Builders of radio-controlled cars, boats and aeroplanes need a standard-size hobby servo: a small drive that turns a control arm to the angle the receiver asks for and holds it there. They buy several per model and replace them after crashes. It must be cheap, and cost decides between otherwise equal answers.

The buyer makes components on its own lines, keeps tooling for years and plans 200,000 servos a year. Pieces must repeat closely enough to go together without selection or hand fitting.

The servo drops into a standard tray and is driven by ordinary receivers. Use is intermittent, with short stalls and long spells of holding a steady pull. It meets dust and damp air, but not immersion. Owners also turn the arm by hand; at up to 0.4 N m past the commanded travel, this must not harm the angle sensing.

| Item | Target or limit |
|---|---|
| Supply | 4.8 to 6 V; 5.2 W nominal at stall, 6 V |
| Stall torque, 6 V | 0.4 N m |
| Lasting torque | 0.135 N m; holds 1.3 kg on a linkage about 10 mm from the axis |
| Unloaded speed, 6 V | 375 deg/s |
| Travel | at least 80 degrees each way for pulses of 0.5 to 2.5 ms |
| Lost motion at the arm | at most 2.5 degrees |
| Mass with lead | at most 50 g |
| Tray opening | 41.5 x 20.5 mm, with a lead relief 8 wide and 2 deep in one end |
| Tray fixings | 48 x 10 mm pattern, rubber bushes with 4.4 mm necks |
| Room | 30 mm below the tray's face, 20 mm above; 60 mm long over the fixings |
| Output shaft | takes trade arms with a 24-tooth spline, 5.76 mm across |
| Linkage wire | 1.4 mm |
| Receiver plug | three 0.64 mm square pins at 2.54 mm, supply in the middle |

## Design

**What the linkage does to the servo**

Stall sets the strength and steady holding sets the heat. A 1.3 kg pull at 10.3 mm is 1.3 x 9.81 x 0.0103 = 0.131 N m, just inside the lasting torque. At stall, a rod hooked 7.8 mm from the axis pulls 0.4 / 0.0078 = 51 N. That force acts above the roof, so it also tips the shaft and levers on the ears.

**A ratio between torque and speed**

The tray leaves a case 20 mm wide, and inside its walls a round motor 16 across and 16 long. A coreless motor would respond faster but costs too much here. The choice is a three-pole brushed motor giving 2.5 mN m at stall and 16,700 rpm unloaded at 6 V. With four meshes passing an estimated 0.71 of the torque, the ratio must be at least 0.4 / (0.0025 x 0.71) = 225. Lead and bridge cost 2% of the stall current, which makes it 230. Speed caps it at 16,700 x 6 / 375 = 267. I take 232, which leaves the speed some room for friction.

Three meshes would save a gear. The last wheel can be only about 17 mm across, and its load wants module 0.6, so that mesh gives 2.7:1. The other two would then need about 9:1 each, or 93 teeth on a 17 mm wheel: module 0.18 where four meshes allow 0.44. At the same face width the tooth stress rises 2.4 times. Four meshes it is: 10:55, 10:46, 10:34 and 10:27.

The 34 teeth are on gear 3's wheel. With 33 the ratio would be 225 and the servo would stall at 0.39 N m. Module 0.44 fits them to the 9.75 mm centres, and slightly short tips keep the wheel 15.5 mm across, clear of the output's hub. The gears are moulded, so the module need not be a stock one.

**Folding four meshes into three columns**

Laid out in a row, the four centre distances alone add up to 3 x 9.75 + 11.2 = 40.5 mm, which fills the case before any wheel has its radius. So the train folds back on itself. Gears 1 and 3 share a pin in the middle, gear 2 turns above the motor, and the output stands at the other end, over the sensor.

Gear 2's pin therefore stands directly above the motor pinion. A small bridge on the deck carries it, and gear 2 is shaped as a hat that drops over the bridge. This keeps its bore 6.7 mm long on a 1.5 mm pin, so it does not cock.

**Teeth and pins at stall**

The last mesh carries 0.4 / 0.00817 = 49 N on a 5 mm face. Root stress is an estimated 39 MPa, or 44 with the play taken up, while damp nylon yields at about 45. Metal gears would survive more, but at a cost this product cannot bear. I keep moulded PA6, but 44 against 45 is no proven margin: the last pair needs a wider face or stronger nylon before release. At the lasting torque the stress is a third of that; creep in long holds is still to be worked out.

Nylon swells in damp air, so the dry meshes have 0.07 to 0.09 mm of backlash. The motor pinion is brass, hobbed and pressed on the knurled shaft.

With 49 N near mid-span and 20 N near the roof, the long pin sees about 146 N mm, or 146 / 0.331 = 440 MPa. A 1 mm pin would see 1,490 MPa. Hardened 1.5 mm needle rollers are cheap and ready ground. They are pressed into the deck and located in sockets in the roof.

**An output shaft held at both ends**

The output gear runs in an acetal ring in the roof and, about 9 mm lower, on the plain nose of the potentiometer's fixed bush. At stall with the rod on an inner hole, the ring takes about 105 N on 5.9 x 2.6 mm, or 6.8 MPa. The nose takes about 90 N on 4.8 x 2 mm, or 9.4 MPa. Both are plain bearings and move slowly, the ring in grease. The nose load also puts 90 x 8 = 720 N mm on the 1.2 mm ABS floor that holds the bush; its bending has yet to be calculated. A ball bearing would cut play and friction, but belongs in a dearer servo.

**Sensing the angle, and stopping before the sensor does**

The potentiometer sits under the output, with its flats pushed into the gear. Gearing it from another column would add backlash to the reading. Its shaft floats 0.1 mm in the bush, so it carries little side load.

Its track ends at 110 degrees each way. A lug on the output gear meets two stops under the roof at 100, and the pulses command only 93. At 0.4 N m the lug presses with 0.4 / 0.00585 = 68 N on about 7.7 mm2, or 9 MPa.

**Three mouldings clamped by four screws**

Motor and sensor go in from below, the gears from above. A tub with a loose gear plate would also need three pieces, but would put one more fit between pins and motor. Instead the middle case has the deck moulded in. It carries the motor, sensor and pins in one piece, so one mould sets the centre distances at the deck.

All three pieces are ABS, injection moulded, with walls mostly 1 to 1.4 mm thick and at least half a degree of draft on the outer walls. Four 2 x 28 screws pass through cover and middle case and cut their threads in the top case. Six tongues on the deck and two keys set the top case with a nominal play of 0.02 mm a side; the low lips at the seams keep out dust.

A sideways rod pull of 51 N acts 17.1 mm above the tray, a moment of 0.87 N m. Over fixings 10 mm apart, that is 44 N at one side of each ear. At the root, 3.7 mm from the hole, half the ear's width bends at 44 x 3.7 / 9.7 = 17 MPa, against about 40 at yield; the sharp inner corner still needs a radius.

**Current, board and lead**

Stall draws 0.87 A at 6 V through the bridge, far below the plug contacts' 3 A. One board lies under the motor. The motor's tags are soldered straight into it, and three thin wires run to the potentiometer. The lead leaves through a rubber grommet squeezed in a notch between cover and middle case.

Motor, potentiometer, pins, screws, lead and plug are bought. The horn is a moulded acetal disc with eight linkage holes.

**Order of assembly and service**

The potentiometer, already wired to the board, goes in from below, and its washer and nut from above. Then come the motor with its pinion, and the board with grommet and lead. Gear 1 drops beside the bridge and slides 0.3 mm under its post before the pins are pressed in. Gear 2, the output gear and gear 3 follow in that order, because gear 3 overlaps both neighbours. The top case comes with its ring already pressed in. Cover, screws, horn and horn screw close the servo.

For service, the horn comes off and the four screws release all gears but gear 1, which the long pin holds. The motor is glued and soldered, so it is not a spare part.

**Check against the brief**

*Torque and speed.* Stall torque works out at 0.0025 x 232 x 0.71 x 0.98 = 0.404 N m; the 0.98 is there because lead and bridge cut the motor's 0.89 A to 0.87. This 1% to spare is less than the doubt in the 0.71, which is an estimate, so stall torque must still be measured: to be tested. If it falls short, the ratio must rise. Lasting torque and short stalls are to be tested for motor heat; a third of stall current gives about 0.3 x 0.3 x 6.7 = 0.6 W. Speed is 432 deg/s before friction, against 375: to be tested. Stall power is 6 x 0.87 = 5.2 W, on the nominal figure; operation down to 4.8 V is to be tested.

*Angle.* The stops leave 100 degrees each way, and the board's timing is meant to give 93, against 80: to be tested. Hand turning is met in angle: the stops act 10 degrees before the sensor's end. Their bending at 0.4 N m isn't shown and must be calculated. Backlash gives 0.9 degrees of lost motion and bearing play brings it to an estimated 1.9, against 2.5: to be tested.

*Size and mass.* The 41 x 20 mm case fits the opening, and the grommet's flange, 7.6 wide and 1.9 thick, fits the relief. The soft sleeve stands out 5.2 mm, so the servo has to go in tipped, lead end first: to be tested. The servo reaches 26.3 mm below the tray's face and 18 above it, and is 53.2 long over the ears: all met. Fixings (4.4 mm holes on 48 x 10), linkage holes (1.5 mm) and plug (three ways at 2.54, supply in the middle) are met. The spline, 24 teeth on 5.76 mm, still needs a tolerance for trade arms. Mass is about 45 g by estimate, against 50: to be tested by weighing. Cost at 200,000 a year is not costed, and must be before release.

*Weak spots still open.* There is no clutch or current limit, so a blow on the horn can strip the nylon teeth; the buyer must be asked whether that passes as crash damage. Swelling leaves an estimated 0.02 to 0.03 mm of backlash in the three slower meshes, and place tolerances can use up most of that and the register's play. Until this stack is settled, assembly without selection isn't shown. Pin sockets, gear bores and output bearings need bands of 0.03 mm, closer than usual moulding, so those cavities must be cut steel-safe and proved on first articles. Dust lips do not keep water out, and the board has no coating in the model; dust and damp air are to be tested.

design.py (build123d, millimetres) builds the pieces and their assembly, and ends with product, the parts list, where each made piece names the folder of its shop programs. Its other words: bodies: what moves as one, the first standing still; joins: how the copies of a body hold; joints: a tree, each at 0 in the pose drawn; stops: copies that meet at the end of a range; couples: gears, screws, belts and cables; cables: drawn only; order: each copy with the way it comes from, and how far; show: about six seconds of the product at work; stands: false if it is held, hung or bolted down; mounted: what a wall, door or bench holds; yearly: how many are made in a year; spec: the ratings, loads, sizes and flows of such a product; drives: what moves each axis; tools: tool points with their payload; tolerances: datums, sizes and fits that matter, by piece. Part 1 of 2:

FILE: design.py
"""A standard analog servo for radio-controlled models."""

import math
from collections import namedtuple

from build123d import *


# The servo's own frame: x along the case toward the lead, y across it, z up from the base. The three case pieces share its origin.

# Case
CASE_L, CASE_W, CASE_H = 41, 20, 36
CORNER_R = 1.2
DRAFT = 0.5
COVER_H = 2.8  # seam of bottom cover and middle case
SEAM = 24.4  # seam of middle case and top case
WALL, TOP_WALL, FLOOR = 1.25, 1.05, 1.2
BASE_EDGE_R = 0.5
LIP_W, LIP_H, LIP_PLAY = 0.9, 0.6, 0.12  # dust lips at both seams, with room for the mouldings to shrink unlike
LIP_GAP = 5.6  # where a wheel comes close to the wall
REGISTER_H, REGISTER_PLAY = 1.6, 0.02  # six tongues on the deck set the top case across
KEY_X, KEY_W = 4.75, 1.1  # a key on each wall sets it lengthwise, between the centre pin and the output
SCREW_X, SCREW_Y = 18.2, 7.7
SCREW_D, SCREW_L, SCREW_PITCH = 2, 28, 0.6
SCREW_HEAD_D, SCREW_HEAD_H = 3.5, 1.3
SCREW_SEAT = 1.4  # depth of the corner recesses
SCREW_CLEAR_D, SCREW_PILOT_D = 2.2, 1.7
SCREW_PILOT_DEPTH = {-SCREW_X: 7.5, SCREW_X: 9}  # cored up to the shoulder at each end
COLUMN_R = 2.1  # corner columns round the screws
SCREW_PLACES = [(sx * SCREW_X, sy * SCREW_Y) for sx in (-1, 1) for sy in (-1, 1)]

# Top case: outlines seen from the side, (x, z)
SHOULDER_H = 35.2
SHOULDER = [(-21, 32.8), (-1.3, SHOULDER_H), (18.3, SHOULDER_H), (21, 32.5)]
ROOF = [(-17.6, 32.4), (-14.2, CASE_H), (18.6, CASE_H), (19.7, 32.4)]
ROOF_W = 18
COLLAR_D, COLLAR_TOP_D, COLLAR_TOP = 13, 10, 37.9  # raised collar round the output
EAR_SPAN, EAR_W, EAR_T, EAR_Z, EAR_R = 53.2, 18.6, 2.5, 26.3, 0.6
MOUNT_L, MOUNT_W, MOUNT_D, MOUNT_SLOT = 48, 10, 4.4, 2.4  # standard servo tray pattern 48 x 10
GUSSET_L, GUSSET_H, GUSSET_T = 4.5, 2.6, 1.2

# Gear train, 232 : 1. Shift and addenda are in modules; the wheel's shift follows from the centres.
# The backlash is that of the dry mouldings; the nylon takes up most of it as it swells in room air
# The contact ratios are 1.29, 1.39, 1.27 and 1.27
Mesh = namedtuple("Mesh", "module pinion wheel centres shift pinion_addendum wheel_addendum pinion_thinning backlash")
PIN_CENTRES, OUTPUT_CENTRES = 9.75, 11.2
MESH_1 = Mesh(0.3, 10, 55, PIN_CENTRES, 0.45, 0.9, 0.9, 0.02, 0.09)
MESH_2 = Mesh(0.35, 10, 46, PIN_CENTRES, 0.25, 1, 0.85, 0.03, 0.07)
MESH_3 = Mesh(0.44, 10, 34, PIN_CENTRES, 0.2, 1.1, 0.7, 0.01, 0.08)  # the wheel's short tips clear the output's hub
MESH_4 = Mesh(0.6, 10, 27, OUTPUT_CENTRES, 0.25, 1, 0.8, 0.06, 0.09)
PRESSURE_ANGLE, TIP_ROOM = 20, 0.13
OUTPUT_TIP_ROOM = 0.17  # the output wheel's broad tips need deeper roots in their pinion
HOBBED_TIP_ROOM = MESH_1.module * (1.25 - MESH_1.wheel_addendum)  # the first wheel's short tips stay out of the brass pinion's hobbed roots as it swells
OUTPUT_X = 10.5
CENTRE_X = round(OUTPUT_X - OUTPUT_CENTRES, 2)
MOTOR_X = CENTRE_X - PIN_CENTRES
PIN_D, LONG_PIN_L, SHORT_PIN_L, PIN_TOP, PIN_END_PLAY = 1.5, 15.8, 9.8, 35.2, 0.15
DECK_SOCKET_D, ROOF_SOCKET_D, GEAR_BORE = 1.48, 1.51, 1.53  # the pins are pressed into the deck
END_PLAY, TIP_GAP = 0.25, 0.25  # along and round the gears, with room for nylon to swell
ROOT_R = 0.3  # inside corners of the mouldings
GATE_D, GATE_STUB, GATE_WELL_D, GATE_WELL_DEPTH = 0.6, 0.2, 1.5, 0.3  # each gear is fed by three pin gates, which break off in wells
GATE_R = {"first": 3, "second": 5.2, "third": 3.6, "output": 4.3}

# Heights of the train
DECK_Z, DECK_TOP = 21, 22
PINION_Z, PINION_W, PINION_BORE, PINION_LEAD_IN = 22.2, 1.6, 1.5, 0.15
GEAR_1_Z, GEAR_1_W, GEAR_1_TOP = 22.3, 1, 25.5
GEAR_2_Z, GEAR_2_W, GEAR_2_TOP = 23.7, 1.4, 33.8
HAT_D, HAT_BORE, HAT_Z, HAT_T, HAT_DRAFT = 9.8, 7.6, 27.1, 1.2, 6  # gear 2 is a low hat over the bridge, with a long bore
GEAR_3_WHEEL_Z, GEAR_3_HUB_TOP, GEAR_3_TOP, GEAR_3_WEB, GEAR_3_RIM_D = 30.8, 33.1, 33.8, 1.5, 11
OUTPUT_Z, OUTPUT_W, OUTPUT_WEB, OUTPUT_RIM_D = 25.5, 5, 1.5, 11.6
BRIDGE_D, BRIDGE_ROOM_Z, BRIDGE_TOP, POST_D = 7.4, 24.1, 25.2, 3.1  # carries the short pin over the motor pinion
PAD_D, ROOF_BOSS_D = 3.2, 3.4  # thrust pad under gear 1, and the bosses over the pins
BRACE_T, BRACE_REACH = 1, 5.2  # braces the long pin's boss against the tooth forces

# Output shaft. It runs in the ring above and on the nose of the potentiometer's fixed bush below
SPLINE_D, SPLINE_ROOT_D, SPLINE_TEETH = 5.76, 5.2, 24
SPLINE_Z, SPLINE_TOP, SPLINE_GRIP = 38.7, 41.8, 0.04  # the horn is pushed on tight
JOURNAL_D, OUTPUT_HUB_D, SHOULDER_Z = 5.9, 6.4, 34.05
NOSE_D, NOSE_PLAY, NOSE_TOP, SKIRT_D = 4.8, 0.03, 28, 7.4
RING_BORE, RING_D, RING_L, RING_SEAT_D = 6.02, 8.04, 2.6, 8  # the ring is pressed into the roof; its bore leaves room for that and for the journal to swell
RING_Z = SHOULDER_Z + END_PLAY
RING_FLANGE_D, RING_FLANGE_T = 9, CASE_H - TOP_WALL - RING_Z  # the flange lies between the roof and the output's shoulder
SHAFT_HOLE_D = 6.4
TRAVEL = 100  # each way from the middle; pulses of 0.5 to 2.5 ms command 93, so they stay off the stops
LUG_W, LUG_REACH = 2.6, 7.1
STOP_T, STOP_L, STOP_FROM, STOP_Z, STOP_CORE_D = 1.2, 5, 4.6, 30.9, 1.3

# Horn
HORN_D, HORN_T, HORN_Z = 24, 1.8, 42.5
HORN_HUB_D, HORN_HUB_Z, HORN_BLEND_R, HORN_EDGE_R = 8.4, 38.8, 0.8, 0.3
HORN_HOLE_D, HORN_HOLE_RADII = 1.5, (7.8, 10.3)
HORN_DIMPLE_D, HORN_DIMPLE_R, HORN_DIMPLE_DEPTH = 2.8, 8.6, 0.15  # ejector seats in the underside
HORN_WEB, HORN_RECESS_D, HORN_BORE = 0.8, 5, 2.8
HORN_SCREW_D, HORN_SCREW_L, HORN_SCREW_PITCH, HORN_PILOT_D = 2.6, 8, 0.9, 2.15
HORN_SCREW_HEAD_D, HORN_SCREW_HEAD_H = 4.5, 1.7  # the head lies flush with the horn

# Motor
MOTOR_D, MOTOR_L, MOTOR_SHAFT_D, MOTOR_KNURL_D = 16, 16, 1.5, 1.55
MOTOR_BOSS_D, MOTOR_BOSS_H, MOTOR_TAIL_D, MOTOR_TAIL_H = 5.4, 1, 4.4, 1.6
MOTOR_PEG_D, MOTOR_PEG_Y, MOTOR_PEG_H = 1.5, 5.2, 1
MOTOR_TAG_Y, MOTOR_TAG_W, MOTOR_TAG_T, MOTOR_TAG_L = 5.6, 1.3, 0.3, 2.1
MOTOR_PLAY, CRADLE_PLAY, RIB_T, PARTITION_Z = 0.02, 0.12, 1, 14  # the boss centres the motor; the cradle leaves room for glue

# Potentiometer
POT_D, POT_L, POT_Z = 13, 5, 18.1
POT_BUSH_D, POT_PITCH, POT_PLAY, POT_SHAFT_D = 6, 0.75, 0.02, 3  # the bush's plain foot centres it in the deck
POT_FLOAT = 0.1
POT_FLATS, POT_FLAT_Z, POT_SHAFT_TOP, POT_SHAFT_PLAY = 2.2, 28.4, 31.8, 0.1
POT_KEY_GRIP = 0.06  # the output gear is a push fit on the flats, so that the sensor follows without lost motion
POT_TAB_X, POT_TAB_W, POT_TAB_T = 5.4, 1.6, 0.8
POT_LUG_Y, POT_LUG_PITCH, POT_LUG_L = -5.6, 3, 2.5
WELL_D, WELL_Z = 13.2, 19.3  # sinks the nut below gear 1
WASHER_BORE, WASHER_D, WASHER_T, NUT_AF, NUT_T = 6.4, 11, 0.4, 8, 2

# Control board
BOARD_L, BOARD_W, BOARD_T, BOARD_PLAY = 38, 17, 1, 0.2
BOARD_Z = COVER_H + LIP_H + BOARD_PLAY
BOARD_NOTCH_X, BOARD_NOTCH_Y, BOARD_END_X = 15.8, 5.3, 17.8
BOARD_TAIL_HOLE, BOARD_TAG_HOLE, BOARD_WIRE_HOLE = 4.8, 1.6, 0.9
LEAD_PADS = [(13.8, -1.3 - k * 2.1) for k in (-1, 0, 1)]  # ground, supply, signal
SENSOR_PADS = [(OUTPUT_X - 1 + k * POT_LUG_PITCH, -6.6) for k in (-1, 0, 1)]  # green, yellow, red
LEDGE_X, LEDGE_REACH = 5, 1.2

# Lead, grommet and plug
CORE_D, LEAD_Z, SENSOR_WIRE_D = 1.3, 2.7, 0.8
NECK_W, NECK_H, NECK_PLAY = 6, 3, 0.04  # the case's notch
NECK_SQUEEZE, LEAD_GRIP = 0.2, 0.15  # the closed case squeezes the grommet all round, and the grommet grips the lead
FLANGE_W, FLANGE_H, FLANGE_T = 7.6, 4.6, 1.9
KEEPER_T = 1  # the grommet's flange inside the case
SLEEVE_ROOT, SLEEVE_END, SLEEVE_X = (6.2, 4), (5.8, 3.6), 5.2
MOUTH_L, MOUTH_FLARE = 1.7, 0.4  # the lead bends over a flared mouth
PLUG_L, PLUG_W, PLUG_T, PLUG_PITCH = 13, 8, 2.6, 2.54  # three-way servo socket for 0.64 square pins at 2.54
PLUG_COLLAR_L, PLUG_STEP = 3.6, 0.15  # the grip at the lead's end stands out round the nose
PLUG_AT, PLUG_ANGLE = (-24.1, 10.3, 24.8), 24

BOTTOM = (Align.CENTER, Align.CENTER, Align.MIN)
TOP = (Align.CENTER, Align.CENTER, Align.MAX)


def level(z):
    return Plane.XY.offset(z)


def hanging(z):
    """A plane at height z that faces down."""
    return Plane((0, 0, z), x_dir=(1, 0, 0), z_dir=(0, 0, -1))


def edges_at(part, z):
    """The edges that lie level at height z."""
    return ShapeList(e for e in part.edges() if all(abs((e @ t).Z - z) < 0.001 for t in (0, 0.5, 1)))


def circles_at(part, z, *diameters):
    """The circular edges of these diameters at height z."""
    return [e for e in edges_at(part, z).filter_by(GeomType.CIRCLE) if any(abs(2 * e.radius - d) < 0.05 for d in diameters)]


def lean(height, angle=DRAFT):
    """What a drafted wall moves in over this height."""
    return height * math.tan(math.radians(angle))


def case_size(z, inset=0):
    """Length and width of the case at height z, less a wall."""
    less = 2 * (lean(z - COVER_H) + inset)
    return CASE_L - less, CASE_W - less


def corners(radius):
    """The four corners of the case, each rounded about its screw."""
    side = 8
    with BuildSketch() as pads:
        with GridLocations(2 * (SCREW_X - radius) + side, 2 * (SCREW_Y - radius) + side, 2, 2):
            RectangleRounded(side, side, radius)
    return pads.sketch


def lips(length, width):
    """Four strips that fit inside a rim of this size, between its corner columns."""
    long, short = 2 * (SCREW_X - COLUMN_R) - 0.6, 2 * (SCREW_Y - COLUMN_R) - 0.6
    with BuildSketch() as strips:
        with GridLocations(0, width - 2 * LIP_PLAY - LIP_W, 1, 2):
            Rectangle(long, LIP_W)
        with GridLocations(length - 2 * LIP_PLAY - LIP_W, 0, 2, 1):
            Rectangle(LIP_W, short)
    return strips.sketch


def involute(angle):
    return math.tan(angle) - angle


def toothed(module, teeth, shift, thinning, tip, root, turn=0.0):
    """An involute gear's outline between the radii tip and root, with round roots; the first tooth stands `turn` pitches from +x."""
    angle = math.radians(PRESSURE_ANGLE)
    pitch_r = module * teeth / 2
    base = pitch_r * math.cos(angle)
    half = lambda r: (math.pi / 2 + 2 * shift * math.tan(angle)) / teeth - thinning / (2 * pitch_r) + involute(angle) - involute(math.acos(min(base / r, 1)))
    at = lambda r, a: Vector(r * math.cos(a), r * math.sin(a))
    foot, step, edges = root + 0.3 * module, 2 * math.pi / teeth, []
    start = max(base, foot)
    for k in range(teeth):
        mid = (k + turn) * step
        for side in (-1, 1):
            edges.append(Edge.make_three_point_arc(*(at(r, mid + side * half(r)) for r in (start, 0.55 * start + 0.45 * tip, tip))))
            if foot < base:
                edges.append(Edge.make_line(*(at(r, mid + side * half(r)) for r in (foot, base))))
        edges.append(Edge.make_three_point_arc(at(tip, mid - half(tip)), at(tip, mid), at(tip, mid + half(tip))))
        edges.append(Edge.make_three_point_arc(at(foot, mid + half(foot)), at(root, mid + step / 2), at(foot, mid + step - half(foot))))
    return Face(Wire(edges))


def wheel_shift(mesh):
    angle, teeth = math.radians(PRESSURE_ANGLE), mesh.pinion + mesh.wheel
    working = math.acos(mesh.module * teeth / 2 * math.cos(angle) / mesh.centres)
    return (involute(working) - involute(angle)) * teeth / (2 * math.tan(angle)) - mesh.shift


def pinion_tip(mesh):
    return mesh.module * (mesh.pinion / 2 + mesh.shift + mesh.pinion_addendum)


def wheel_tip(mesh):
    return mesh.module * (mesh.wheel / 2 + wheel_shift(mesh) + mesh.wheel_addendum)


def pinion(mesh, turn=0.5, room=TIP_ROOM):
    return toothed(mesh.module, mesh.pinion, mesh.shift, mesh.pinion_thinning, pinion_tip(mesh), mesh.centres - wheel_tip(mesh) - room, turn)


def wheel(mesh, turn=0.0):
    return toothed(mesh.module, mesh.wheel, wheel_shift(mesh), mesh.backlash - mesh.pinion_thinning, wheel_tip(mesh), mesh.centres - pinion_tip(mesh) - TIP_ROOM, turn)


def gate_places(gear):
    return [Vector(GATE_R[gear], 0).rotate(Axis.Z, angle) for angle in (0, 120, -120)]


def gate_wells(gear, face):
    """Three wells in a face, given as a plane that looks into the gear; what is left of each gate stays below the face."""
    with BuildPart() as wells:
        with Locations(*[face.location * Pos(place) for place in gate_places(gear)]):
            Cone(GATE_WELL_D / 2, GATE_WELL_D / 2 - lean(GATE_WELL_DEPTH, 20), GATE_WELL_DEPTH, align=BOTTOM)
            with Locations((0, 0, GATE_WELL_DEPTH)):
                Cylinder(GATE_D / 2, GATE_STUB, align=TOP, mode=Mode.SUBTRACT)
    return wells.part


def spline(grip=0.0):
    """The serration of the output shaft, or with grip that of the horn."""
    step = 360 / SPLINE_TEETH
    tooth = [(SPLINE_ROOT_D, -0.38), (SPLINE_D, -0.14), (SPLINE_D, 0.14), (SPLINE_ROOT_D, 0.38)]
    points = [Vector((d - grip) / 2, 0).rotate(Axis.Z, (k + share) * step) for k in range(SPLINE_TEETH) for d, share in tooth]
    return Face(Wire.make_polygon(points))


def lowered(line, by):
    """A side outline moved inward by a wall."""
    points = [Vector(x, z) for x, z in line]
    inward = [(b - a).normalized().rotate(Axis.Z, -90) for a, b in zip(points, points[1:])]
    moves = [inward[0], *((a + b) / (1 + a.dot(b)) for a, b in zip(inward, inward[1:])), inward[-1]]
    return [((p + m * by).X, (p + m * by).Y) for p, m in zip(points, moves)]


def top_form(wall=0.0):
    """The top case as one solid with shoulders and roof; with a wall, the room inside it."""
    shoulder, roof = lowered(SHOULDER, wall), lowered(ROOF, wall)
    with BuildPart() as plateau:
        with BuildSketch(Plane.XZ):
            Polygon(*roof[::-1], align=None)
        extrude(amount=CASE_W, both=True)
        with BuildSketch(Plane.YZ):
            with Locations((0, CASE_H)):
                Trapezoid(ROOF_W - 2 * wall + 2 * lean(6, 3), 6, 87, align=(Align.CENTER, Align.MAX))
        extrude(amount=CASE_L, both=True, mode=Mode.INTERSECT)
        fillet(plateau.edges().group_by(Axis.Z)[-1], ROOT_R)
    with BuildPart() as form:
        with BuildSketch(Plane.XZ):
            Polygon(*shoulder[::-1], (shoulder[0][0], SEAM), (shoulder[-1][0], SEAM), align=None)
        extrude(amount=CASE_W, both=True)
        add(plateau.part)
        with BuildSketch(level(SEAM)):
            if wall:
                Rectangle(*case_size(SEAM, wall))
            else:
                RectangleRounded(*case_size(SEAM), CORNER_R - lean(SEAM - COVER_H))
        extrude(amount=CASE_H - SEAM + 1, taper=DRAFT, mode=Mode.INTERSECT)
        if wall:
            with BuildSketch(hanging(CASE_H)):
                add(corners(COLUMN_R))
            extrude(amount=CASE_H - SEAM + 1, taper=DRAFT, mode=Mode.SUBTRACT)
    return form.part


def make_top_case():
    ceiling, long_z, short_z = CASE_H - TOP_WALL, GEAR_3_HUB_TOP + END_PLAY, GEAR_2_TOP + END_PLAY
    with BuildPart() as top:
        add(top_form())
        # Mounting ears with open holes and a gusset each
        with BuildSketch(level(EAR_Z)):
            RectangleRounded(EAR_SPAN, EAR_W, EAR_R)
            with GridLocations(MOUNT_L, MOUNT_W, 2, 2):
                Circle(MOUNT_D / 2, mode=Mode.SUBTRACT)
            with GridLocations(EAR_SPAN, MOUNT_W, 2, 2):
                Rectangle(EAR_SPAN - MOUNT_L, MOUNT_SLOT, mode=Mode.SUBTRACT)
        extrude(amount=EAR_T)
        fillet([e for e in edges_at(top, EAR_Z + EAR_T) if abs(e.center().X) > CASE_L / 2 and abs(e.center().Y) > EAR_W / 2 - 0.01], 0.4)
        root, ear_top = CASE_L / 2 - 0.6, EAR_Z + EAR_T
        with BuildSketch(Plane.XZ):
            Polygon((root, ear_top), (root + GUSSET_L, ear_top), (root, ear_top + GUSSET_H), align=None)
            mirror(about=Plane.YZ)
        extrude(amount=GUSSET_T / 2, both=True)
        with Locations((OUTPUT_X, 0, CASE_H)):
            Cone(COLLAR_D / 2, COLLAR_TOP_D / 2, COLLAR_TOP - CASE_H, align=BOTTOM)
        add(top_form(TOP_WALL), mode=Mode.SUBTRACT)
        # The walls are eased round the output wheel
        tips = wheel_tip(MESH_4) + TIP_GAP
        with Locations((OUTPUT_X, 0, SEAM)):
            Cone(tips + lean(STOP_Z - SEAM), tips, STOP_Z - SEAM, align=BOTTOM, mode=Mode.SUBTRACT)
        # Bosses and sockets for both pins; the long pin's is braced
        with BuildSketch(Plane.YZ.offset(CENTRE_X)):
            Polygon((-ROOF_BOSS_D / 2, short_z + 0.15), (ROOF_BOSS_D / 2, short_z + 0.15), (BRACE_REACH, ceiling), (-BRACE_REACH, ceiling), align=None)
        extrude(amount=BRACE_T / 2, both=True)
        for x, mouth_z in ((CENTRE_X, long_z), (MOTOR_X, short_z)):
            with Locations((x, 0, mouth_z)):
                Cylinder(ROOF_BOSS_D / 2, ceiling - mouth_z, align=BOTTOM)
            with Locations(hanging(mouth_z)):
                with Locations((x, 0)):
                    CounterSinkHole(ROOF_SOCKET_D / 2, ROOF_SOCKET_D / 2 + 0.2, PIN_TOP + PIN_END_PLAY - mouth_z, 90)
        # Two cored wedges between roof and wall, which the output gear's lug meets
        flank = LUG_W / 2 - lean(ceiling - OUTPUT_Z - OUTPUT_WEB)
        near, far = (Vector(OUTPUT_X, 0) + Vector(r, flank).rotate(Axis.Z, TRAVEL) for r in (STOP_FROM, CASE_W / 2 - 0.6))
        with BuildSketch(hanging(ceiling)):
            Polygon((near.X, near.Y), (far.X, far.Y), (far.X - STOP_L, far.Y), (near.X - STOP_T, near.Y), align=None)
            mirror(about=Plane.XZ)
        extrude(amount=ceiling - STOP_Z, taper=DRAFT)
        with Locations(*[(far.X - 1.3, side * (far.Y - 1.3), STOP_Z) for side in (-1, 1)]):
            Cylinder(STOP_CORE_D / 2, SHOULDER_H - TOP_WALL - STOP_Z, align=BOTTOM, mode=Mode.SUBTRACT)
        # Keys, which stand between the deck's tongues
        with BuildPart(mode=Mode.PRIVATE) as key:
            with BuildSketch():
                Rectangle(KEY_W + 2 * lean(STOP_Z - SEAM), 1.6 * LIP_W)
            extrude(amount=STOP_Z - SEAM, taper=DRAFT)
        with Locations(hanging(STOP_Z) * Pos(KEY_X, 0)):
            with GridLocations(0, case_size(SEAM, TOP_WALL)[1] - LIP_W / 2, 1, 2):
                add(key.part)
        # Ring seat with its lead-in, and the shaft's hole
        seat = RING_SEAT_D / 2
        with Locations((OUTPUT_X, 0, ceiling)):
            Cylinder(seat, RING_L - RING_FLANGE_T + 0.15, align=BOTTOM, mode=Mode.SUBTRACT)
            Cone(seat + 0.2, seat - 0.1, 0.3, align=BOTTOM, mode=Mode.SUBTRACT)
            Cylinder(SHAFT_HOLE_D / 2, COLLAR_TOP, align=BOTTOM, mode=Mode.SUBTRACT)
        # Screw pilots
        for x, y in SCREW_PLACES:
            with Locations((x, y, SEAM)):
                Cone(SCREW_PILOT_D / 2, SCREW_PILOT_D / 2 - lean(SCREW_PILOT_DEPTH[x]), SCREW_PILOT_DEPTH[x], align=BOTTOM, mode=Mode.SUBTRACT)
                Cone(SCREW_D / 2 + 0.05, SCREW_PILOT_D / 2 - 0.05, 0.4, align=BOTTOM, mode=Mode.SUBTRACT)
    return top.part


def pinion_room():
    """The bore in the deck that centres the motor's boss, and the room over it in which the pinion turns."""
    r = MOTOR_BOSS_D / 2 + MOTOR_PLAY
    with BuildPart() as room:
        with BuildSketch(Plane.XZ):
            Polygon((0, DECK_Z), (r + 0.3, DECK_Z), (r, DECK_Z + 0.3), (r, DECK_TOP), (r - lean(BRIDGE_ROOM_Z - DECK_TOP, 3), BRIDGE_ROOM_Z), (0, BRIDGE_ROOM_Z), align=None)
        revolve(axis=Axis.Z)
    return Pos(MOTOR_X, 0) * room.part


def motor_room():
    """The room under the deck, for board, motor and potentiometer."""
    ledge_z, depth = BOARD_Z + BOARD_T, DECK_Z - COVER_H
    with BuildPart() as room:
        with BuildSketch(level(COVER_H)):
            Rectangle(*case_size(COVER_H, WALL))
        extrude(amount=depth, taper=DRAFT)
        with BuildSketch(hanging(DECK_Z)):
            add(corners(COLUMN_R + lean(depth)))
        extrude(amount=depth + 1, taper=DRAFT, mode=Mode.SUBTRACT)
        fillet([e for e in room.edges() if e.length > depth - 0.1 and abs((e % 0.5).Z) > 0.9 and (abs(e.center().X) > SCREW_X + 0.5 or abs(e.center().Y) > SCREW_Y + 0.5)], ROOT_R + 0.1)
        fillet(edges_at(room, DECK_Z), ROOT_R)
        # Ribs that cradle the motor and bear on the board
        with BuildSketch(hanging(DECK_Z)):
            with Locations((MOTOR_X, 0)):
                with PolarLocations(MOTOR_D / 2 + CRADLE_PLAY, 3, 90, 270):
                    Rectangle(2, RIB_T + 0.2, align=(Align.MIN, Align.CENTER))
            with Locations((LEDGE_X, -CASE_W / 2), (LEDGE_X, CASE_W / 2)):
                Rectangle(RIB_T + 0.2, 2 * (WALL + LEDGE_REACH))
        extrude(amount=DECK_Z - ledge_z, taper=DRAFT, mode=Mode.SUBTRACT)
    return room.part


def wheel_room(x, mesh, floor):
    """What a wheel needs free on its way down to the deck."""
    r, height = wheel_tip(mesh) + TIP_GAP, SEAM + REGISTER_H - floor
    return Pos(x, 0, floor) * Solid.make_cone(r, r + lean(height), height)


def make_middle_case():
    half_way, cradle = (COVER_H + SEAM) / 2, MOTOR_D / 2 + CRADLE_PLAY
    lip_l, lip_w = case_size(SEAM, TOP_WALL)
    rim_y, register_y = lip_w / 2 - LIP_PLAY - LIP_W, lip_w / 2 - REGISTER_PLAY
    slot, pocket = KEY_W / 2 + REGISTER_PLAY, SEAM + REGISTER_H - DECK_TOP
    tongues = [(MOTOR_X + LIP_GAP / 2, CENTRE_X - LIP_GAP / 2), (CENTRE_X + LIP_GAP / 2, KEY_X - slot), (KEY_X + slot, OUTPUT_X - LIP_GAP / 2 - 0.3)]
    with BuildPart() as middle:
        with BuildSketch(level(COVER_H)):
            RectangleRounded(CASE_L, CASE_W, CORNER_R)
        extrude(amount=SEAM - COVER_H, taper=DRAFT)
        add(motor_room(), mode=Mode.SUBTRACT)
        # Partition beside the motor, with the long pin's boss
        with BuildSketch(hanging(DECK_Z)):
            with Locations((MOTOR_X + cradle, 0)):
                Rectangle(RIB_T + 0.15, CASE_W - WALL - 0.4, align=(Align.MIN, Align.CENTER))
        extrude(amount=DECK_Z - PARTITION_Z, taper=DRAFT)
        with Locations((CENTRE_X + 0.2, 0, DECK_Z)):
            Cylinder(PAD_D / 2, DECK_Z - (PIN_TOP - LONG_PIN_L) + 1, align=TOP)
        with Locations((MOTOR_X, MOTOR_PEG_Y, DECK_Z)):
            Cylinder(MOTOR_PEG_D / 2, MOTOR_PEG_H, align=TOP)
        with Locations((OUTPUT_X, 0, POT_Z)):
            Cylinder(WELL_D / 2 + RIB_T, DECK_Z - POT_Z, align=BOTTOM)
        # Dust lips, and between them the tongues that set the top case
        with BuildSketch(level(SEAM)):
            add(lips(lip_l, lip_w))
            with Locations((MOTOR_X - LIP_GAP / 2, 0)):
                Rectangle(tongues[-1][1] - MOTOR_X + LIP_GAP / 2, CASE_W, align=(Align.MIN, Align.CENTER), mode=Mode.SUBTRACT)
            with Locations((-CASE_L / 2, 0)):
                Rectangle(4 * WALL, LIP_GAP, mode=Mode.SUBTRACT)
        extrude(amount=LIP_H)
        chamfer([e for e in middle.edges().group_by(Axis.Z)[-1] if abs(e.center().X) > lip_l / 2 - 0.2 or abs(e.center().Y) > lip_w / 2 - 0.2], 0.2)
        with BuildSketch(level(SEAM)):
            for start, end in tongues:
                with Locations((start, rim_y)):
                    Rectangle(end - start, register_y - rim_y, align=Align.MIN)
            mirror(about=Plane.XZ)
        extrude(amount=REGISTER_H)
        chamfer([e for e in middle.edges().group_by(Axis.Z)[-1] if abs(e.center().Y) > register_y - 0.01 or abs(e.center().X - KEY_X) < slot + 0.01], 0.3)
        # Gear deck inside its rim, with room for the wheels
        with BuildSketch(hanging(SEAM + REGISTER_H)):
            Rectangle(lip_l - 2 * (LIP_PLAY + LIP_W - lean(pocket, 2 * DRAFT)), 2 * (rim_y + lean(pocket, 2 * DRAFT)))
            add(corners(COLUMN_R), mode=Mode.SUBTRACT)
        extrude(amount=pocket, taper=DRAFT, mode=Mode.SUBTRACT)
        add(wheel_room(MOTOR_X, MESH_2, DECK_TOP), mode=Mode.SUBTRACT)
        add(wheel_room(OUTPUT_X, MESH_4, SEAM + LIP_H), mode=Mode.SUBTRACT)
        # Bridge over the motor pinion, open toward gear 1
        with Locations((MOTOR_X, 0, DECK_TOP)):
            Cone(BRIDGE_D / 2 + lean(BRIDGE_TOP - DECK_TOP, 1), BRIDGE_D / 2, BRIDGE_TOP - DECK_TOP, align=BOTTOM)
        add(wheel_room(CENTRE_X, MESH_1, DECK_TOP), mode=Mode.SUBTRACT)
        with Locations((MOTOR_X, 0, BRIDGE_ROOM_Z)):
            Cone(POST_D / 2 + lean(HAT_Z - BRIDGE_ROOM_Z, 1), POST_D / 2, HAT_Z - BRIDGE_ROOM_Z, align=BOTTOM)
        add(pinion_room(), mode=Mode.SUBTRACT)
        # Thrust pad and pin sockets
        with Locations((CENTRE_X, 0, DECK_TOP)):
            Cylinder(PAD_D / 2, GEAR_1_Z - DECK_TOP, align=BOTTOM)
        for x, mouth_z, pin_l in ((CENTRE_X, GEAR_1_Z, LONG_PIN_L), (MOTOR_X, HAT_Z, SHORT_PIN_L)):
            with Locations((x, 0, mouth_z)):
                CounterSinkHole(DECK_SOCKET_D / 2, DECK_SOCKET_D / 2 + 0.2, mouth_z - (PIN_TOP - pin_l), 90)
        # Well for the potentiometer's nut, with holes for its bush and tab
        with Locations((OUTPUT_X, 0, WELL_Z)):
            Cone(WELL_D / 2, WELL_D / 2 + lean(DECK_TOP - WELL_Z, 2 * DRAFT), DECK_TOP - WELL_Z, align=BOTTOM, mode=Mode.SUBTRACT)
        with BuildSketch(level(POT_Z)):
            with Locations((OUTPUT_X, 0)):
                Circle(POT_BUSH_D / 2 + POT_PLAY)
                with Locations((POT_TAB_X, 0)):
                    Rectangle(POT_TAB_T + 0.3, POT_TAB_W + 0.1)
        extrude(amount=WELL_Z - POT_Z, mode=Mode.SUBTRACT)
        # Screw holes, cored from both ends
        r, wide = SCREW_CLEAR_D / 2 - 0.03, lean(half_way - COVER_H)
        with Locations(*[(x, y, half_way) for x, y in SCREW_PLACES]):
            Cone(r, r + wide, SEAM - half_way, align=BOTTOM, mode=Mode.SUBTRACT)
            Cone(r + wide, r, half_way - COVER_H, align=TOP, mode=Mode.SUBTRACT)
        with Locations((CASE_L / 2, 0, LEAD_Z)):
            Box(4 * WALL, NECK_W, NECK_H, mode=Mode.SUBTRACT)  # notch for the grommet
    return middle.part


def make_bottom_cover():
    length, width = case_size(COVER_H, WALL)
    recess_r = SCREW_HEAD_D / 2 + 0.15
    with BuildPart() as cover:
        with BuildSketch(hanging(COVER_H)):
            RectangleRounded(CASE_L, CASE_W, CORNER_R)
        extrude(amount=COVER_H, taper=2 * DRAFT)
        fillet(cover.edges().group_by(Axis.Z)[0], BASE_EDGE_R)
        # Tray with a pad in each corner
        with BuildSketch(level(FLOOR)):
            Rectangle(length - 2 * LIP_PLAY, width - 2 * LIP_PLAY)
            add(corners(recess_r + 1.1), mode=Mode.SUBTRACT)
        extrude(amount=COVER_H - FLOOR, mode=Mode.SUBTRACT)
        # Lips that enter the middle case and keep the board on its ledges
        with BuildSketch(level(FLOOR)):
            add(lips(length, width))
        extrude(amount=COVER_H + LIP_H - FLOOR)
        chamfer([e for e in cover.edges().group_by(Axis.Z)[-1] if abs(e.center().X) > length / 2 - 0.2 or abs(e.center().Y) > width / 2 - 0.2], 0.3)
        # Recesses for the screw heads
        with BuildSketch():
            add(corners(recess_r))
        extrude(amount=SCREW_SEAT, mode=Mode.SUBTRACT)
        with BuildSketch():
            with Locations(*SCREW_PLACES):
                Circle(SCREW_CLEAR_D / 2)
        extrude(amount=COVER_H, mode=Mode.SUBTRACT)
        # Notch for the grommet's neck and inner flange
        with Locations((CASE_L / 2, 0, LEAD_Z)):
            Box(4 * WALL, NECK_W, NECK_H, mode=Mode.SUBTRACT)
        with Locations((length / 2 - LIP_PLAY, 0, FLOOR)):
            Box(2 * LIP_W, 2 * (SCREW_Y - recess_r - 1.1), BOARD_Z, align=(Align.MAX, Align.CENTER, Align.MIN), mode=Mode.SUBTRACT)
        with Locations((length / 2, 0, COVER_H)):
            Box(2 * LIP_W, 2 * (SCREW_Y - COLUMN_R), LIP_H, align=(Align.MAX, Align.CENTER, Align.MIN), mode=Mode.SUBTRACT)
    return cover.part


def make_motor_pinion():
    with BuildPart() as gear:
        extrude(pinion(MESH_1, turn=0, room=HOBBED_TIP_ROOM), amount=PINION_W, dir=(0, 0, 1))
        with Locations((0, 0, PINION_W)):
            Hole(PINION_BORE / 2)
        chamfer(gear.edges().filter_by(GeomType.CIRCLE).sort_by(SortBy.LENGTH)[-2:].sort_by(Axis.Z)[0], PINION_LEAD_IN)
    return gear.part


def make_first_gear():
    height = GEAR_1_TOP - GEAR_1_Z
    with BuildPart() as gear:
        extrude(wheel(MESH_1, turn=0.5), amount=GEAR_1_W, dir=(0, 0, 1))
        extrude(Pos(0, 0, GEAR_1_W) * pinion(MESH_2), amount=height - GEAR_1_W, dir=(0, 0, 1))
        with Locations(hanging(0)):
            CounterSinkHole(GEAR_BORE / 2, GEAR_BORE / 2 + 0.3, height, 90)
        add(gate_wells("first", Plane.XY), mode=Mode.SUBTRACT)
    return gear.part


def make_second_gear():
    ceiling, height = HAT_Z - GEAR_2_Z, GEAR_2_TOP - GEAR_2_Z
    crown = ceiling + HAT_T
    with BuildPart() as gear:
        extrude(wheel(MESH_2), amount=GEAR_2_W, dir=(0, 0, 1))
        with Locations((0, 0, GEAR_2_W)):
            Cone(HAT_D / 2 + lean(crown - GEAR_2_W, HAT_DRAFT), HAT_D / 2, crown - GEAR_2_W, align=BOTTOM)
        fillet(gear.edges().group_by(Axis.Z)[-1], 0.6)
        Cone(HAT_BORE / 2 + lean(ceiling, HAT_DRAFT), HAT_BORE / 2, ceiling, align=BOTTOM, mode=Mode.SUBTRACT)
        fillet(circles_at(gear, ceiling, HAT_BORE) + circles_at(gear, GEAR_2_W, HAT_D + 2 * lean(crown - GEAR_2_W, HAT_DRAFT)), ROOT_R)
        extrude(Pos(0, 0, crown) * pinion(MESH_3), amount=height - crown, dir=(0, 0, 1))
        with Locations(hanging(ceiling)):
            CounterSinkHole(GEAR_BORE / 2, GEAR_BORE / 2 + 0.3, height - ceiling, 90)
        add(gate_wells("second", Plane.XY), mode=Mode.SUBTRACT)
    return gear.part


def make_third_gear():
    under, height = GEAR_3_WHEEL_Z - GEAR_1_TOP, GEAR_3_TOP - GEAR_1_TOP
    with BuildPart() as gear:
        extrude(pinion(MESH_4, turn=0, room=OUTPUT_TIP_ROOM), amount=under, dir=(0, 0, 1))
        extrude(Pos(0, 0, under) * wheel(MESH_3), amount=height - under, dir=(0, 0, 1))
        # The wheel is cored from below between hub and rim, and from above for the roof's boss
        with BuildSketch(level(under)):
            Circle(GEAR_3_RIM_D / 2)
            Circle(pinion_tip(MESH_4) + 0.15, mode=Mode.SUBTRACT)
        extrude(amount=height - under - GEAR_3_WEB, mode=Mode.SUBTRACT)
        fillet(edges_at(gear, height - GEAR_3_WEB), ROOT_R)
        with Locations((0, 0, height)):
            Cone(ROOF_BOSS_D / 2 + TIP_GAP, ROOF_BOSS_D / 2 + 2 * TIP_GAP, GEAR_3_TOP - GEAR_3_HUB_TOP, align=TOP, mode=Mode.SUBTRACT)
        add(gate_wells("third", hanging(height)), mode=Mode.SUBTRACT)
        with Locations(hanging(0)):
            CounterSinkHole(GEAR_BORE / 2, GEAR_BORE / 2 + 0.3, height, 90)
    return gear.part


def make_output_gear():
    shoulder, spline_z, height = SHOULDER_Z - OUTPUT_Z, SPLINE_Z - OUTPUT_Z, SPLINE_TOP - OUTPUT_Z
    nose, flat_z, socket = NOSE_TOP - OUTPUT_Z, POT_FLAT_Z - OUTPUT_Z + 0.2, POT_SHAFT_TOP - OUTPUT_Z + 0.2
    hub, journal, bore = OUTPUT_HUB_D / 2, JOURNAL_D / 2, (POT_SHAFT_D + POT_SHAFT_PLAY) / 2
    with BuildPart() as gear:
        extrude(wheel(MESH_4), amount=OUTPUT_W, dir=(0, 0, 1))
        with BuildSketch(hanging(OUTPUT_W)):
            Circle(OUTPUT_RIM_D / 2)
            Circle(SKIRT_D / 2, mode=Mode.SUBTRACT)
        extrude(amount=OUTPUT_W - OUTPUT_WEB, taper=2 * DRAFT, mode=Mode.SUBTRACT)
        fillet(edges_at(gear, OUTPUT_WEB), ROOT_R)
        add(gate_wells("output", Plane.XY), mode=Mode.SUBTRACT)
        # Shoulder, journal and spline; the journal has no draft where it runs in the ring
        with BuildSketch(Plane.XZ):
            Polygon((0, OUTPUT_W), (hub, OUTPUT_W), (hub - lean(shoulder - OUTPUT_W), shoulder), (journal, shoulder), (journal, RING_Z + RING_L - OUTPUT_Z), (SPLINE_D / 2 + 0.01, spline_z), (0, spline_z), align=None)
        revolve(axis=Axis.Z)
        fillet(circles_at(gear, OUTPUT_W, OUTPUT_HUB_D), ROOT_R)
        extrude(Pos(0, 0, spline_z) * spline(), amount=height - spline_z, dir=(0, 0, 1))
        with BuildSketch(Plane.XZ):
            Polygon((SPLINE_ROOT_D / 2 - 0.1, height), (journal, height - 0.5), (journal, height), align=None)
        revolve(axis=Axis.Z, mode=Mode.SUBTRACT)
        # Stop lug, which rises from the web and is tied to hub and rim
        with BuildSketch(level(OUTPUT_WEB)):
            Rectangle(LUG_REACH, LUG_W, align=(Align.MIN, Align.CENTER))
        extrude(amount=shoulder - OUTPUT_WEB, taper=DRAFT)
        # Lower bearing on the bush's nose, and the socket for the potentiometer's shaft and its two flats
        with Locations(hanging(0)):
            CounterSinkHole((NOSE_D + NOSE_PLAY) / 2, (NOSE_D + NOSE_PLAY) / 2 + 0.3, nose, 90)
        with Locations((0, 0, nose)):
            Cone(bore + 0.2, bore, flat_z - nose, align=BOTTOM, mode=Mode.SUBTRACT)
        with BuildSketch(level(flat_z)):
            Circle(bore)
            Rectangle(POT_SHAFT_D + 1, POT_FLATS - POT_KEY_GRIP, mode=Mode.INTERSECT)
        extrude(amount=socket - flat_z, mode=Mode.SUBTRACT)
        # Pilot for the horn screw
        with Locations((0, 0, height)):
            Cone(HORN_PILOT_D / 2 - lean(height - socket), HORN_PILOT_D / 2, height - socket, align=TOP, mode=Mode.SUBTRACT)
            Cone(HORN_PILOT_D / 2 - 0.1, HORN_SCREW_D / 2 + 0.05, 0.5, align=TOP, mode=Mode.SUBTRACT)
    return gear.part


def make_bearing_ring():
    with BuildPart() as ring:
        Cylinder(RING_FLANGE_D / 2, RING_FLANGE_T, align=BOTTOM)
        Cylinder(RING_D / 2, RING_L, align=BOTTOM)
        chamfer(ring.edges().sort_by(Axis.Z)[-1], 0.3)
        with Locations((0, 0, RING_L)):
            Hole(RING_BORE / 2)
    return ring.part


def make_horn():
    under, socket = HORN_Z - HORN_HUB_Z, SPLINE_TOP - HORN_HUB_Z
    height = under + HORN_T
    with BuildPart() as horn:
        Cone(HORN_HUB_D / 2 - lean(under, 1), HORN_HUB_D / 2, under, align=BOTTOM)
        with Locations((0, 0, under)):
            Cylinder(HORN_D / 2, HORN_T, align=BOTTOM)
        rounds = horn.edges().filter_by(GeomType.CIRCLE).group_by(Axis.Z)
        fillet(rounds[1].sort_by(SortBy.RADIUS)[0], HORN_BLEND_R)
        fillet([horn.edges().filter_by(GeomType.CIRCLE).sort_by(Axis.Z)[0], *circles_at(horn, under, HORN_D)], HORN_EDGE_R)
        # Linkage holes on four rays, and ejector seats between them
        for radius in HORN_HOLE_RADII:
            with Locations((0, 0, height)):
                with PolarLocations(radius, 4):
                    Hole(HORN_HOLE_D / 2)
        with Locations((0, 0, under)):
            with PolarLocations(HORN_DIMPLE_R, 4, 45):
                Cylinder(HORN_DIMPLE_D / 2, HORN_DIMPLE_DEPTH, align=BOTTOM, mode=Mode.SUBTRACT)
        # Spline socket and the screw's seat
        extrude(spline(SPLINE_GRIP), amount=socket, dir=(0, 0, 1), mode=Mode.SUBTRACT)
        Cone(SPLINE_D / 2 + 0.2, SPLINE_ROOT_D / 2 - 0.1, 0.5, align=BOTTOM, mode=Mode.SUBTRACT)
        with Locations((0, 0, height)):
            CounterBoreHole(HORN_BORE / 2, HORN_RECESS_D / 2, height - socket - HORN_WEB)
    return horn.part


def passage(flare=0.0):
    """The section of the grommet's passage for the three cores."""
    with BuildSketch() as section:
        SlotOverall(3 * CORE_D - LEAD_GRIP + flare, CORE_D - LEAD_GRIP + 2 * flare)
    return section.sketch


def mouth():
    """The passage's flared outer end."""
    with BuildPart() as flare:
        loft([Plane.YZ.offset(SLEEVE_X - MOUTH_L) * passage(), Plane.YZ.offset(SLEEVE_X) * passage(MOUTH_FLARE)])
    return flare.part


def make_grommet():  # its origin is on the case's outer face
    inside = -WALL - NECK_PLAY
    with BuildPart() as grommet:
        for x, size in ((FLANGE_T, SLEEVE_ROOT), (SLEEVE_X, SLEEVE_END)):
            with BuildSketch(Plane.YZ.offset(x)):
                RectangleRounded(*size, 1.2)
        loft()
        with BuildSketch(Plane.YZ):
            RectangleRounded(FLANGE_W, FLANGE_H, 0.6)
        extrude(amount=FLANGE_T)
        # Neck in the case's notch, and the flange that keeps it there
        with BuildSketch(Plane.YZ):
            Rectangle(NECK_W + 2 * NECK_SQUEEZE, NECK_H + 2 * NECK_SQUEEZE)
        extrude(amount=inside)
        with BuildSketch(Plane.YZ.offset(inside)):
            with Locations((0, -NECK_H / 2)):
                RectangleRounded(FLANGE_W, NECK_H + 0.8, 0.5, align=(Align.CENTER, Align.MIN))
        extrude(amount=-KEEPER_T)
        extrude(Plane.YZ.offset(inside - KEEPER_T) * passage(), amount=SLEEVE_X - MOUTH_L - inside + KEEPER_T, mode=Mode.SUBTRACT)
        add(mouth(), mode=Mode.SUBTRACT)
    return grommet.part


def board_outline():
    """Corners are notched for the screw columns, and the lead's end for the grommet."""
    x, y = BOARD_L / 2, BOARD_W / 2
    half = [(BOARD_END_X, BOARD_NOTCH_Y), (BOARD_NOTCH_X, BOARD_NOTCH_Y), (BOARD_NOTCH_X, y), (-BOARD_NOTCH_X, y), (-BOARD_NOTCH_X, BOARD_NOTCH_Y), (-x, BOARD_NOTCH_Y)]
    with BuildSketch() as outline:
        Polygon(*half, *[(u, -v) for u, v in half[::-1]], align=None)
        fillet([v for v in outline.vertices() if abs(abs(v.X) - BOARD_NOTCH_X) + abs(abs(v.Y) - BOARD_NOTCH_Y) < 0.01], 1.9)
    return outline.sketch


def make_control_board():
    with BuildPart() as board:
        extrude(board_outline(), amount=BOARD_T)
        with Locations((MOTOR_X, 0, BOARD_T)):
            Hole(BOARD_TAIL_HOLE / 2)
            with Locations((0, -MOTOR_TAG_Y), (0, MOTOR_TAG_Y)):
                Hole(BOARD_TAG_HOLE / 2)
        with Locations(*[(x, y, BOARD_T) for x, y in LEAD_PADS + SENSOR_PADS]):
            Hole(BOARD_WIRE_HOLE / 2)
    return board.part


def make_motor_stator():  # can, magnets and brush cap; its front face is z = 0
    with BuildPart() as can:
        Cylinder(MOTOR_D / 2, MOTOR_L, align=TOP)
        fillet(can.edges().sort_by(Axis.Z)[-1], 0.6)
        Cylinder(MOTOR_BOSS_D / 2, MOTOR_BOSS_H, align=BOTTOM)
        with Locations((0, 0, -MOTOR_L)):
            Cylinder(MOTOR_TAIL_D / 2, MOTOR_TAIL_H, align=TOP)
            with Locations((0, -MOTOR_TAG_Y), (0, MOTOR_TAG_Y)):
                Box(MOTOR_TAG_W, MOTOR_TAG_T, MOTOR_TAG_L, align=TOP)
        with Locations((0, 0, -1.6)):
            Cylinder(5.7, MOTOR_L - 3.6, align=TOP, mode=Mode.SUBTRACT)
        with Locations((0, 0, MOTOR_BOSS_H)):
            Hole(MOTOR_SHAFT_D / 2 + 0.02, MOTOR_BOSS_H + MOTOR_L + 0.8)
        with Locations((0, MOTOR_PEG_Y)):
            Hole(MOTOR_PEG_D / 2 + 0.1, MOTOR_PEG_H + 0.2)
    return can.part


def make_motor_rotor():  # shaft, three-pole armature and commutator
    end = PINION_Z + PINION_W - DECK_Z
    with BuildPart() as rotor:
        with Locations((0, 0, end)):
            Cylinder(MOTOR_SHAFT_D / 2, end + MOTOR_L + 0.7, align=TOP)
            Cylinder(MOTOR_KNURL_D / 2, PINION_W, align=TOP)  # the knurl is drawn plain
        chamfer(rotor.edges().sort_by(Axis.Z)[-1], 0.15)
        with BuildSketch(level(-3)):
            Circle(5.4)
            with PolarLocations(4.5, 3):
                Rectangle(3, 1.4, mode=Mode.SUBTRACT)
        extrude(amount=-9)
        with Locations((0, 0, -1.7)):
            Cylinder(1.7, MOTOR_L - 3.8, align=TOP)
    return rotor.part


def make_potentiometer_body():  # its seating face is z = 0
    thread, bush = DECK_TOP - POT_Z, NOSE_TOP - POT_Z
    with BuildPart() as pot:
        Cylinder(POT_D / 2, POT_L, align=TOP)
        fillet(pot.edges().sort_by(Axis.Z)[0], 0.4)
        for d, top in ((POT_BUSH_D, thread), (NOSE_D, bush)):
            Cylinder(d / 2, top, align=BOTTOM)
            chamfer(pot.edges().sort_by(Axis.Z)[-1], 0.2)
        with Locations((POT_TAB_X, 0)):
            Box(POT_TAB_T, POT_TAB_W, 1, align=BOTTOM)
        with Locations((0, POT_LUG_Y, -POT_L + 0.5)):
            with GridLocations(POT_LUG_PITCH, 0, 3, 1):
                Box(1.2, 0.3, POT_LUG_L + 0.5, align=TOP)
        with Locations((0, 0, -1.5)):
            Cylinder(5, 2.5, align=TOP, mode=Mode.SUBTRACT)
        with Locations((0, 0, bush)):
            Hole((POT_SHAFT_D + POT_FLOAT) / 2, bush + 2)
    return pot.part


def make_potentiometer_shaft():  # with its wiper disc
    flat_z, top = POT_FLAT_Z - POT_Z, POT_SHAFT_TOP - POT_Z
    with BuildPart() as shaft:
        with Locations((0, 0, -1.55)):
            Cylinder(4.6, 2.4, align=TOP)
            Cylinder(POT_SHAFT_D / 2, top + 1.55, align=BOTTOM)
        with Locations((0, 0, flat_z)):
            with GridLocations(0, POT_FLATS + 2, 1, 2):
                Box(POT_SHAFT_D, 2, top, align=BOTTOM, mode=Mode.SUBTRACT)
        chamfer(shaft.edges().group_by(Axis.Z)[-1], 0.3)
    return shaft.part


def make_potentiometer_washer():
    with BuildPart() as washer:
        with BuildSketch():
            Circle(WASHER_D / 2)
            Circle(WASHER_BORE / 2, mode=Mode.SUBTRACT)
            # Its twisted teeth are drawn flat, as the nut presses them
            with PolarLocations(WASHER_BORE / 2, 8):
                Rectangle(2.2, 1.1, mode=Mode.SUBTRACT)
        extrude(amount=WASHER_T)
    return washer.part


def make_potentiometer_nut():
    r = POT_BUSH_D / 2
    with BuildPart() as nut:
        with BuildSketch(Plane.XZ):
            Polygon((r + 0.15, 0), (0.58 * NUT_AF, 0), (0.58 * NUT_AF, NUT_T - 0.4), (0.49 * NUT_AF, NUT_T), (r + 0.15, NUT_T), (r, NUT_T - 0.15), (r, 0.15), align=None)
        revolve(axis=Axis.Z)
        with BuildSketch():
            RegularPolygon(NUT_AF / 2, 6, major_radius=False)
        extrude(amount=NUT_T, mode=Mode.INTERSECT)
    return nut.part


def gear_pin(length):
    with BuildPart() as pin:
        Cylinder(PIN_D / 2, length, align=BOTTOM)
        chamfer(pin.edges().filter_by(GeomType.CIRCLE), 0.15)
    return pin.part


def make_long_pin():
    return gear_pin(LONG_PIN_L)


def make_short_pin():
    return gear_pin(SHORT_PIN_L)


def pan_screw(d, length, head_d, head_h):
    """A pan-head tapping screw with a cross recess; the head's bearing face is z = 0."""
    with BuildPart() as screw:
        Cylinder(head_d / 2, head_h, align=BOTTOM)
        fillet(screw.edges().sort_by(Axis.Z)[-1], 0.55 * head_h)
        Cylinder(d / 2, length, align=TOP)
        chamfer(screw.edges().sort_by(Axis.Z)[0], 0.3 * d)
        with BuildSketch(Plane.XZ) as wing:
            Polygon((-0.3 * head_d, head_h), (-0.1 * d, 0.2 * head_h), (0.1 * d, 0.2 * head_h), (0.3 * head_d, head_h), align=None)
        extrude(amount=0.12 * d, both=True, mode=Mode.SUBTRACT)
        extrude(wing.sketch.rotate(Axis.Z, 90), amount=0.12 * d, both=True, mode=Mode.SUBTRACT)
    return screw.part


def make_case_screw():
    return pan_screw(SCREW_D, SCREW_L, SCREW_HEAD_D, SCREW_HEAD_H)


def make_horn_screw():
    return pan_screw(HORN_SCREW_D, HORN_SCREW_L, HORN_SCREW_HEAD_D, HORN_SCREW_HEAD_H)

def make_plug_housing():  # the cores enter at x = 0; the latches face +z
    with BuildPart() as plug:
        Box(PLUG_L, PLUG_W - 2 * PLUG_STEP, PLUG_T, align=(Align.MIN, Align.CENTER, Align.CENTER))
        # Two bevelled edges key the plug
        chamfer(plug.edges().filter_by(Axis.X).group_by(Axis.Z)[0], 0.5)
        fillet(plug.edges().filter_by(Axis.Z).group_by(Axis.X)[-1], 0.3)
        with Locations((0, 0, PLUG_T / 2)):
            Box(PLUG_COLLAR_L, PLUG_W + 2 * PLUG_STEP, PLUG_T + PLUG_STEP, align=(Align.MIN, Align.CENTER, Align.MAX))
        with GridLocations(0, PLUG_PITCH, 1, 3):
            Box(PLUG_L - 0.8, 1.8, 1.6, align=(Align.MIN, Align.CENTER, Align.CENTER), mode=Mode.SUBTRACT)
            Box(PLUG_L, 1, 1, align=(Align.MIN, Align.CENTER, Align.CENTER), mode=Mode.SUBTRACT)
        # Windows, each with a latch tongue
        with BuildSketch(level(PLUG_T / 2)):
            with Locations((6.7, 0)):
                with GridLocations(0, PLUG_PITCH, 1, 3):
                    Rectangle(3.6, 1.8)
            with Locations((6, 0)):
                with GridLocations(0, PLUG_PITCH, 1, 3):
                    Rectangle(2.2, 1.2, mode=Mode.SUBTRACT)
        extrude(amount=-PLUG_T / 2, mode=Mode.SUBTRACT)
        with Locations((6.7, 0, 0.8)):
            with GridLocations(0, PLUG_PITCH, 1, 3):
                Box(0.8, 1.2, 0.5, align=TOP)
        # The outer windows run out through the sides
        with Locations((7.8, 0, PLUG_T / 2)):
            with GridLocations(0, PLUG_W, 1, 2):
                Box(1.4, 1.4, 0.6, align=TOP, mode=Mode.SUBTRACT)
        # Sunk panel behind the windows
        with Locations((2.2, 0, PLUG_T / 2)):
            Box(2, PLUG_W - 1.6, 0.1, align=TOP, mode=Mode.SUBTRACT)
    return plug.part


def make_plug_contact():
    start = (Align.MIN, Align.CENTER, Align.CENTER)
    with BuildPart() as contact:
        # Socket box
        with Locations((7.15, 0, 0)):
            Box(PLUG_L - 8, 1.5, 1.55, align=start)
            Box(PLUG_L, 0.7, 0.7, align=start, mode=Mode.SUBTRACT)
        # Floor and crimp barrel
        with Locations((1.5, 0, -0.675)):
            Box(6, 1.2, 0.2, align=start)
        with BuildSketch(Plane.YZ.offset(1.5)):
            RectangleRounded(1.6, 1.55, 0.4)
        extrude(amount=3.5)
        with BuildSketch(Plane.YZ.offset(1.5)):
            Circle(CORE_D / 2)
        extrude(amount=2, mode=Mode.SUBTRACT)
    return contact.part


SERVO = Pos(0, 0, HORN_D / 2) * Rot(-90, 0, 0)
PLUG = Pos(PLUG_AT) * Rot(0, 0, PLUG_ANGLE)
GROMMET = SERVO * Pos(CASE_L / 2, 0, LEAD_Z)
UP, DOWN, ACROSS, BACK = [0, 1, 0], [0, -1, 0], [0, 0, -1], [0, 0, 1]  # the servo's own +z, -z, +y and -y


def spot(x, y, z, frame=SERVO):
    """A point of the servo's own frame, where it lies in the product."""
    return [round(v, 3) for v in (frame * Pos(x, y, z)).position]


LEAD_ROWS = [
    (27.9, 6.6, 12.4, 0, 0.2, -1.3), (26.9, 9.9, 14.8, -0.2, 0.9, -1), (24.9, 11.3, 18.3, -0.4, 1.2, -0.5), (22.5, 11.9, 21.2, -0.1, 1.3, -0.2),
    (18.6, 12.8, 23, 0, 1.3, 0), (5, 13.4, 22.8, 0, 1.3, 0), (-10.1, 14.1, 22.6, 0, 1.3, 0),
    (-20.3, 13.7, 22.2, 0, 1.3, 0), (-22.6, 12.8, 19.7, 0, 1.3, 0), (-22.2, 12.4, 12.2, 0, 1.3, 0),
    (-22.7, 12.4, 3.4, 0, 1.3, 0), (-16.8, 12.5, 1, 0, 1.3, 0), (-0.1, 12.2, 1.4, 0, 1.3, 0),
    (16.5, 12, 0.8, 0, 1.3, 0), (22.1, 10.9, 1.5, 0, 1.2, 0.8), (24.2, 7.6, 2.1, -0.5, 1.1, 1.2),
    (22.2, 4.4, 1.7, -0.7, 1.1, 0.3), (16, 3.5, 0.9, 0, 1.3, -0.1), (0, 3.4, 0.9, 0, 1.3, 0.1),
    (-8.9, 1.7, 0.8, 0, 1.4, 0), (-18.1, -0.7, 1.4, 0.5, 1.4, -0.2), (-23.9, 0.4, 3.9, -0.7, 0.8, -0.9),
    (-28.1, 3.7, 13.7, -1.2, -0.6, 0.3), (-28, 6.3, 19.8, -0.4, -0.6, 0.1), (-26.8, 8.7, 23.4, 0.3, -1.7, -0.3),
]


def through(points, first, last):
    """A cable's points on the case, each with the way the cable runs there."""
    points = [Vector(*p) for p in points]
    ways = [Vector(*first), *((b - a).normalized() + (c - b).normalized() for a, b, c in zip(points, points[1:], points[2:])), Vector(*last)]
    return [["case", [round(v, 3) for v in p], [round(v, 3) for v in w.normalized()]] for p, w in zip(points, ways)]


def lead_core(k):
    """One core from its pad, into which only the stripped strands turn, to its contact: k is -1 for ground, 0 for supply and 1 for signal."""
    x, y = LEAD_PADS[k + 1]
    sleeve = [(-WALL - KEEPER_T, 0), (0, 0), (SLEEVE_X - MOUTH_L, 0), (SLEEVE_X, MOUTH_FLARE - LEAD_GRIP / 2)]
    inner = [spot(x, y, BOARD_Z - CORE_D / 2), *(spot(u, -k * CORE_D, v, GROMMET) for u, v in sleeve)]
    wound = [Vector(*row[:3]) - Vector(*row[3:]) * k for row in LEAD_ROWS]
    plug = [spot(x, k * PLUG_PITCH, 0, PLUG) for x in (0, 3.4)]
    way = through([*inner, *wound, *plug], (1, 0, 0), Vector(*plug[1]) - Vector(*plug[0]))
    way[len(inner) - 2][2], way[len(inner) - 1][2] = [1, 0, 0], [0.92, 0.39, 0]  # it starts to bend in the mouth
    return way


def sensor_wire(k):
    """From a lug of the potentiometer to its hole in the board, soldered at both ends before the potentiometer goes in, then folded under it."""
    x, y = SENSOR_PADS[k + 1]
    lug_x, fold_x, r = OUTPUT_X + k * POT_LUG_PITCH, OUTPUT_X + 0.8 + k * 2.2, 3.1 * SENSOR_WIRE_D
    high, low = POT_Z - POT_L - 1.1, POT_Z - POT_L - 1.1 - 2 * r
    fold = [(lug_x, POT_LUG_Y + 0.15, high), (fold_x, -1, high), (fold_x, r - 1, high - r), (fold_x, -1, low), ((x + fold_x) / 2, y + r, low), (x, y, BOARD_Z + BOARD_T)]
    ways = [ACROSS, ACROSS, DOWN, BACK, BACK, DOWN]
    return [["case", spot(*point), way] for point, way in zip(fold, ways)]
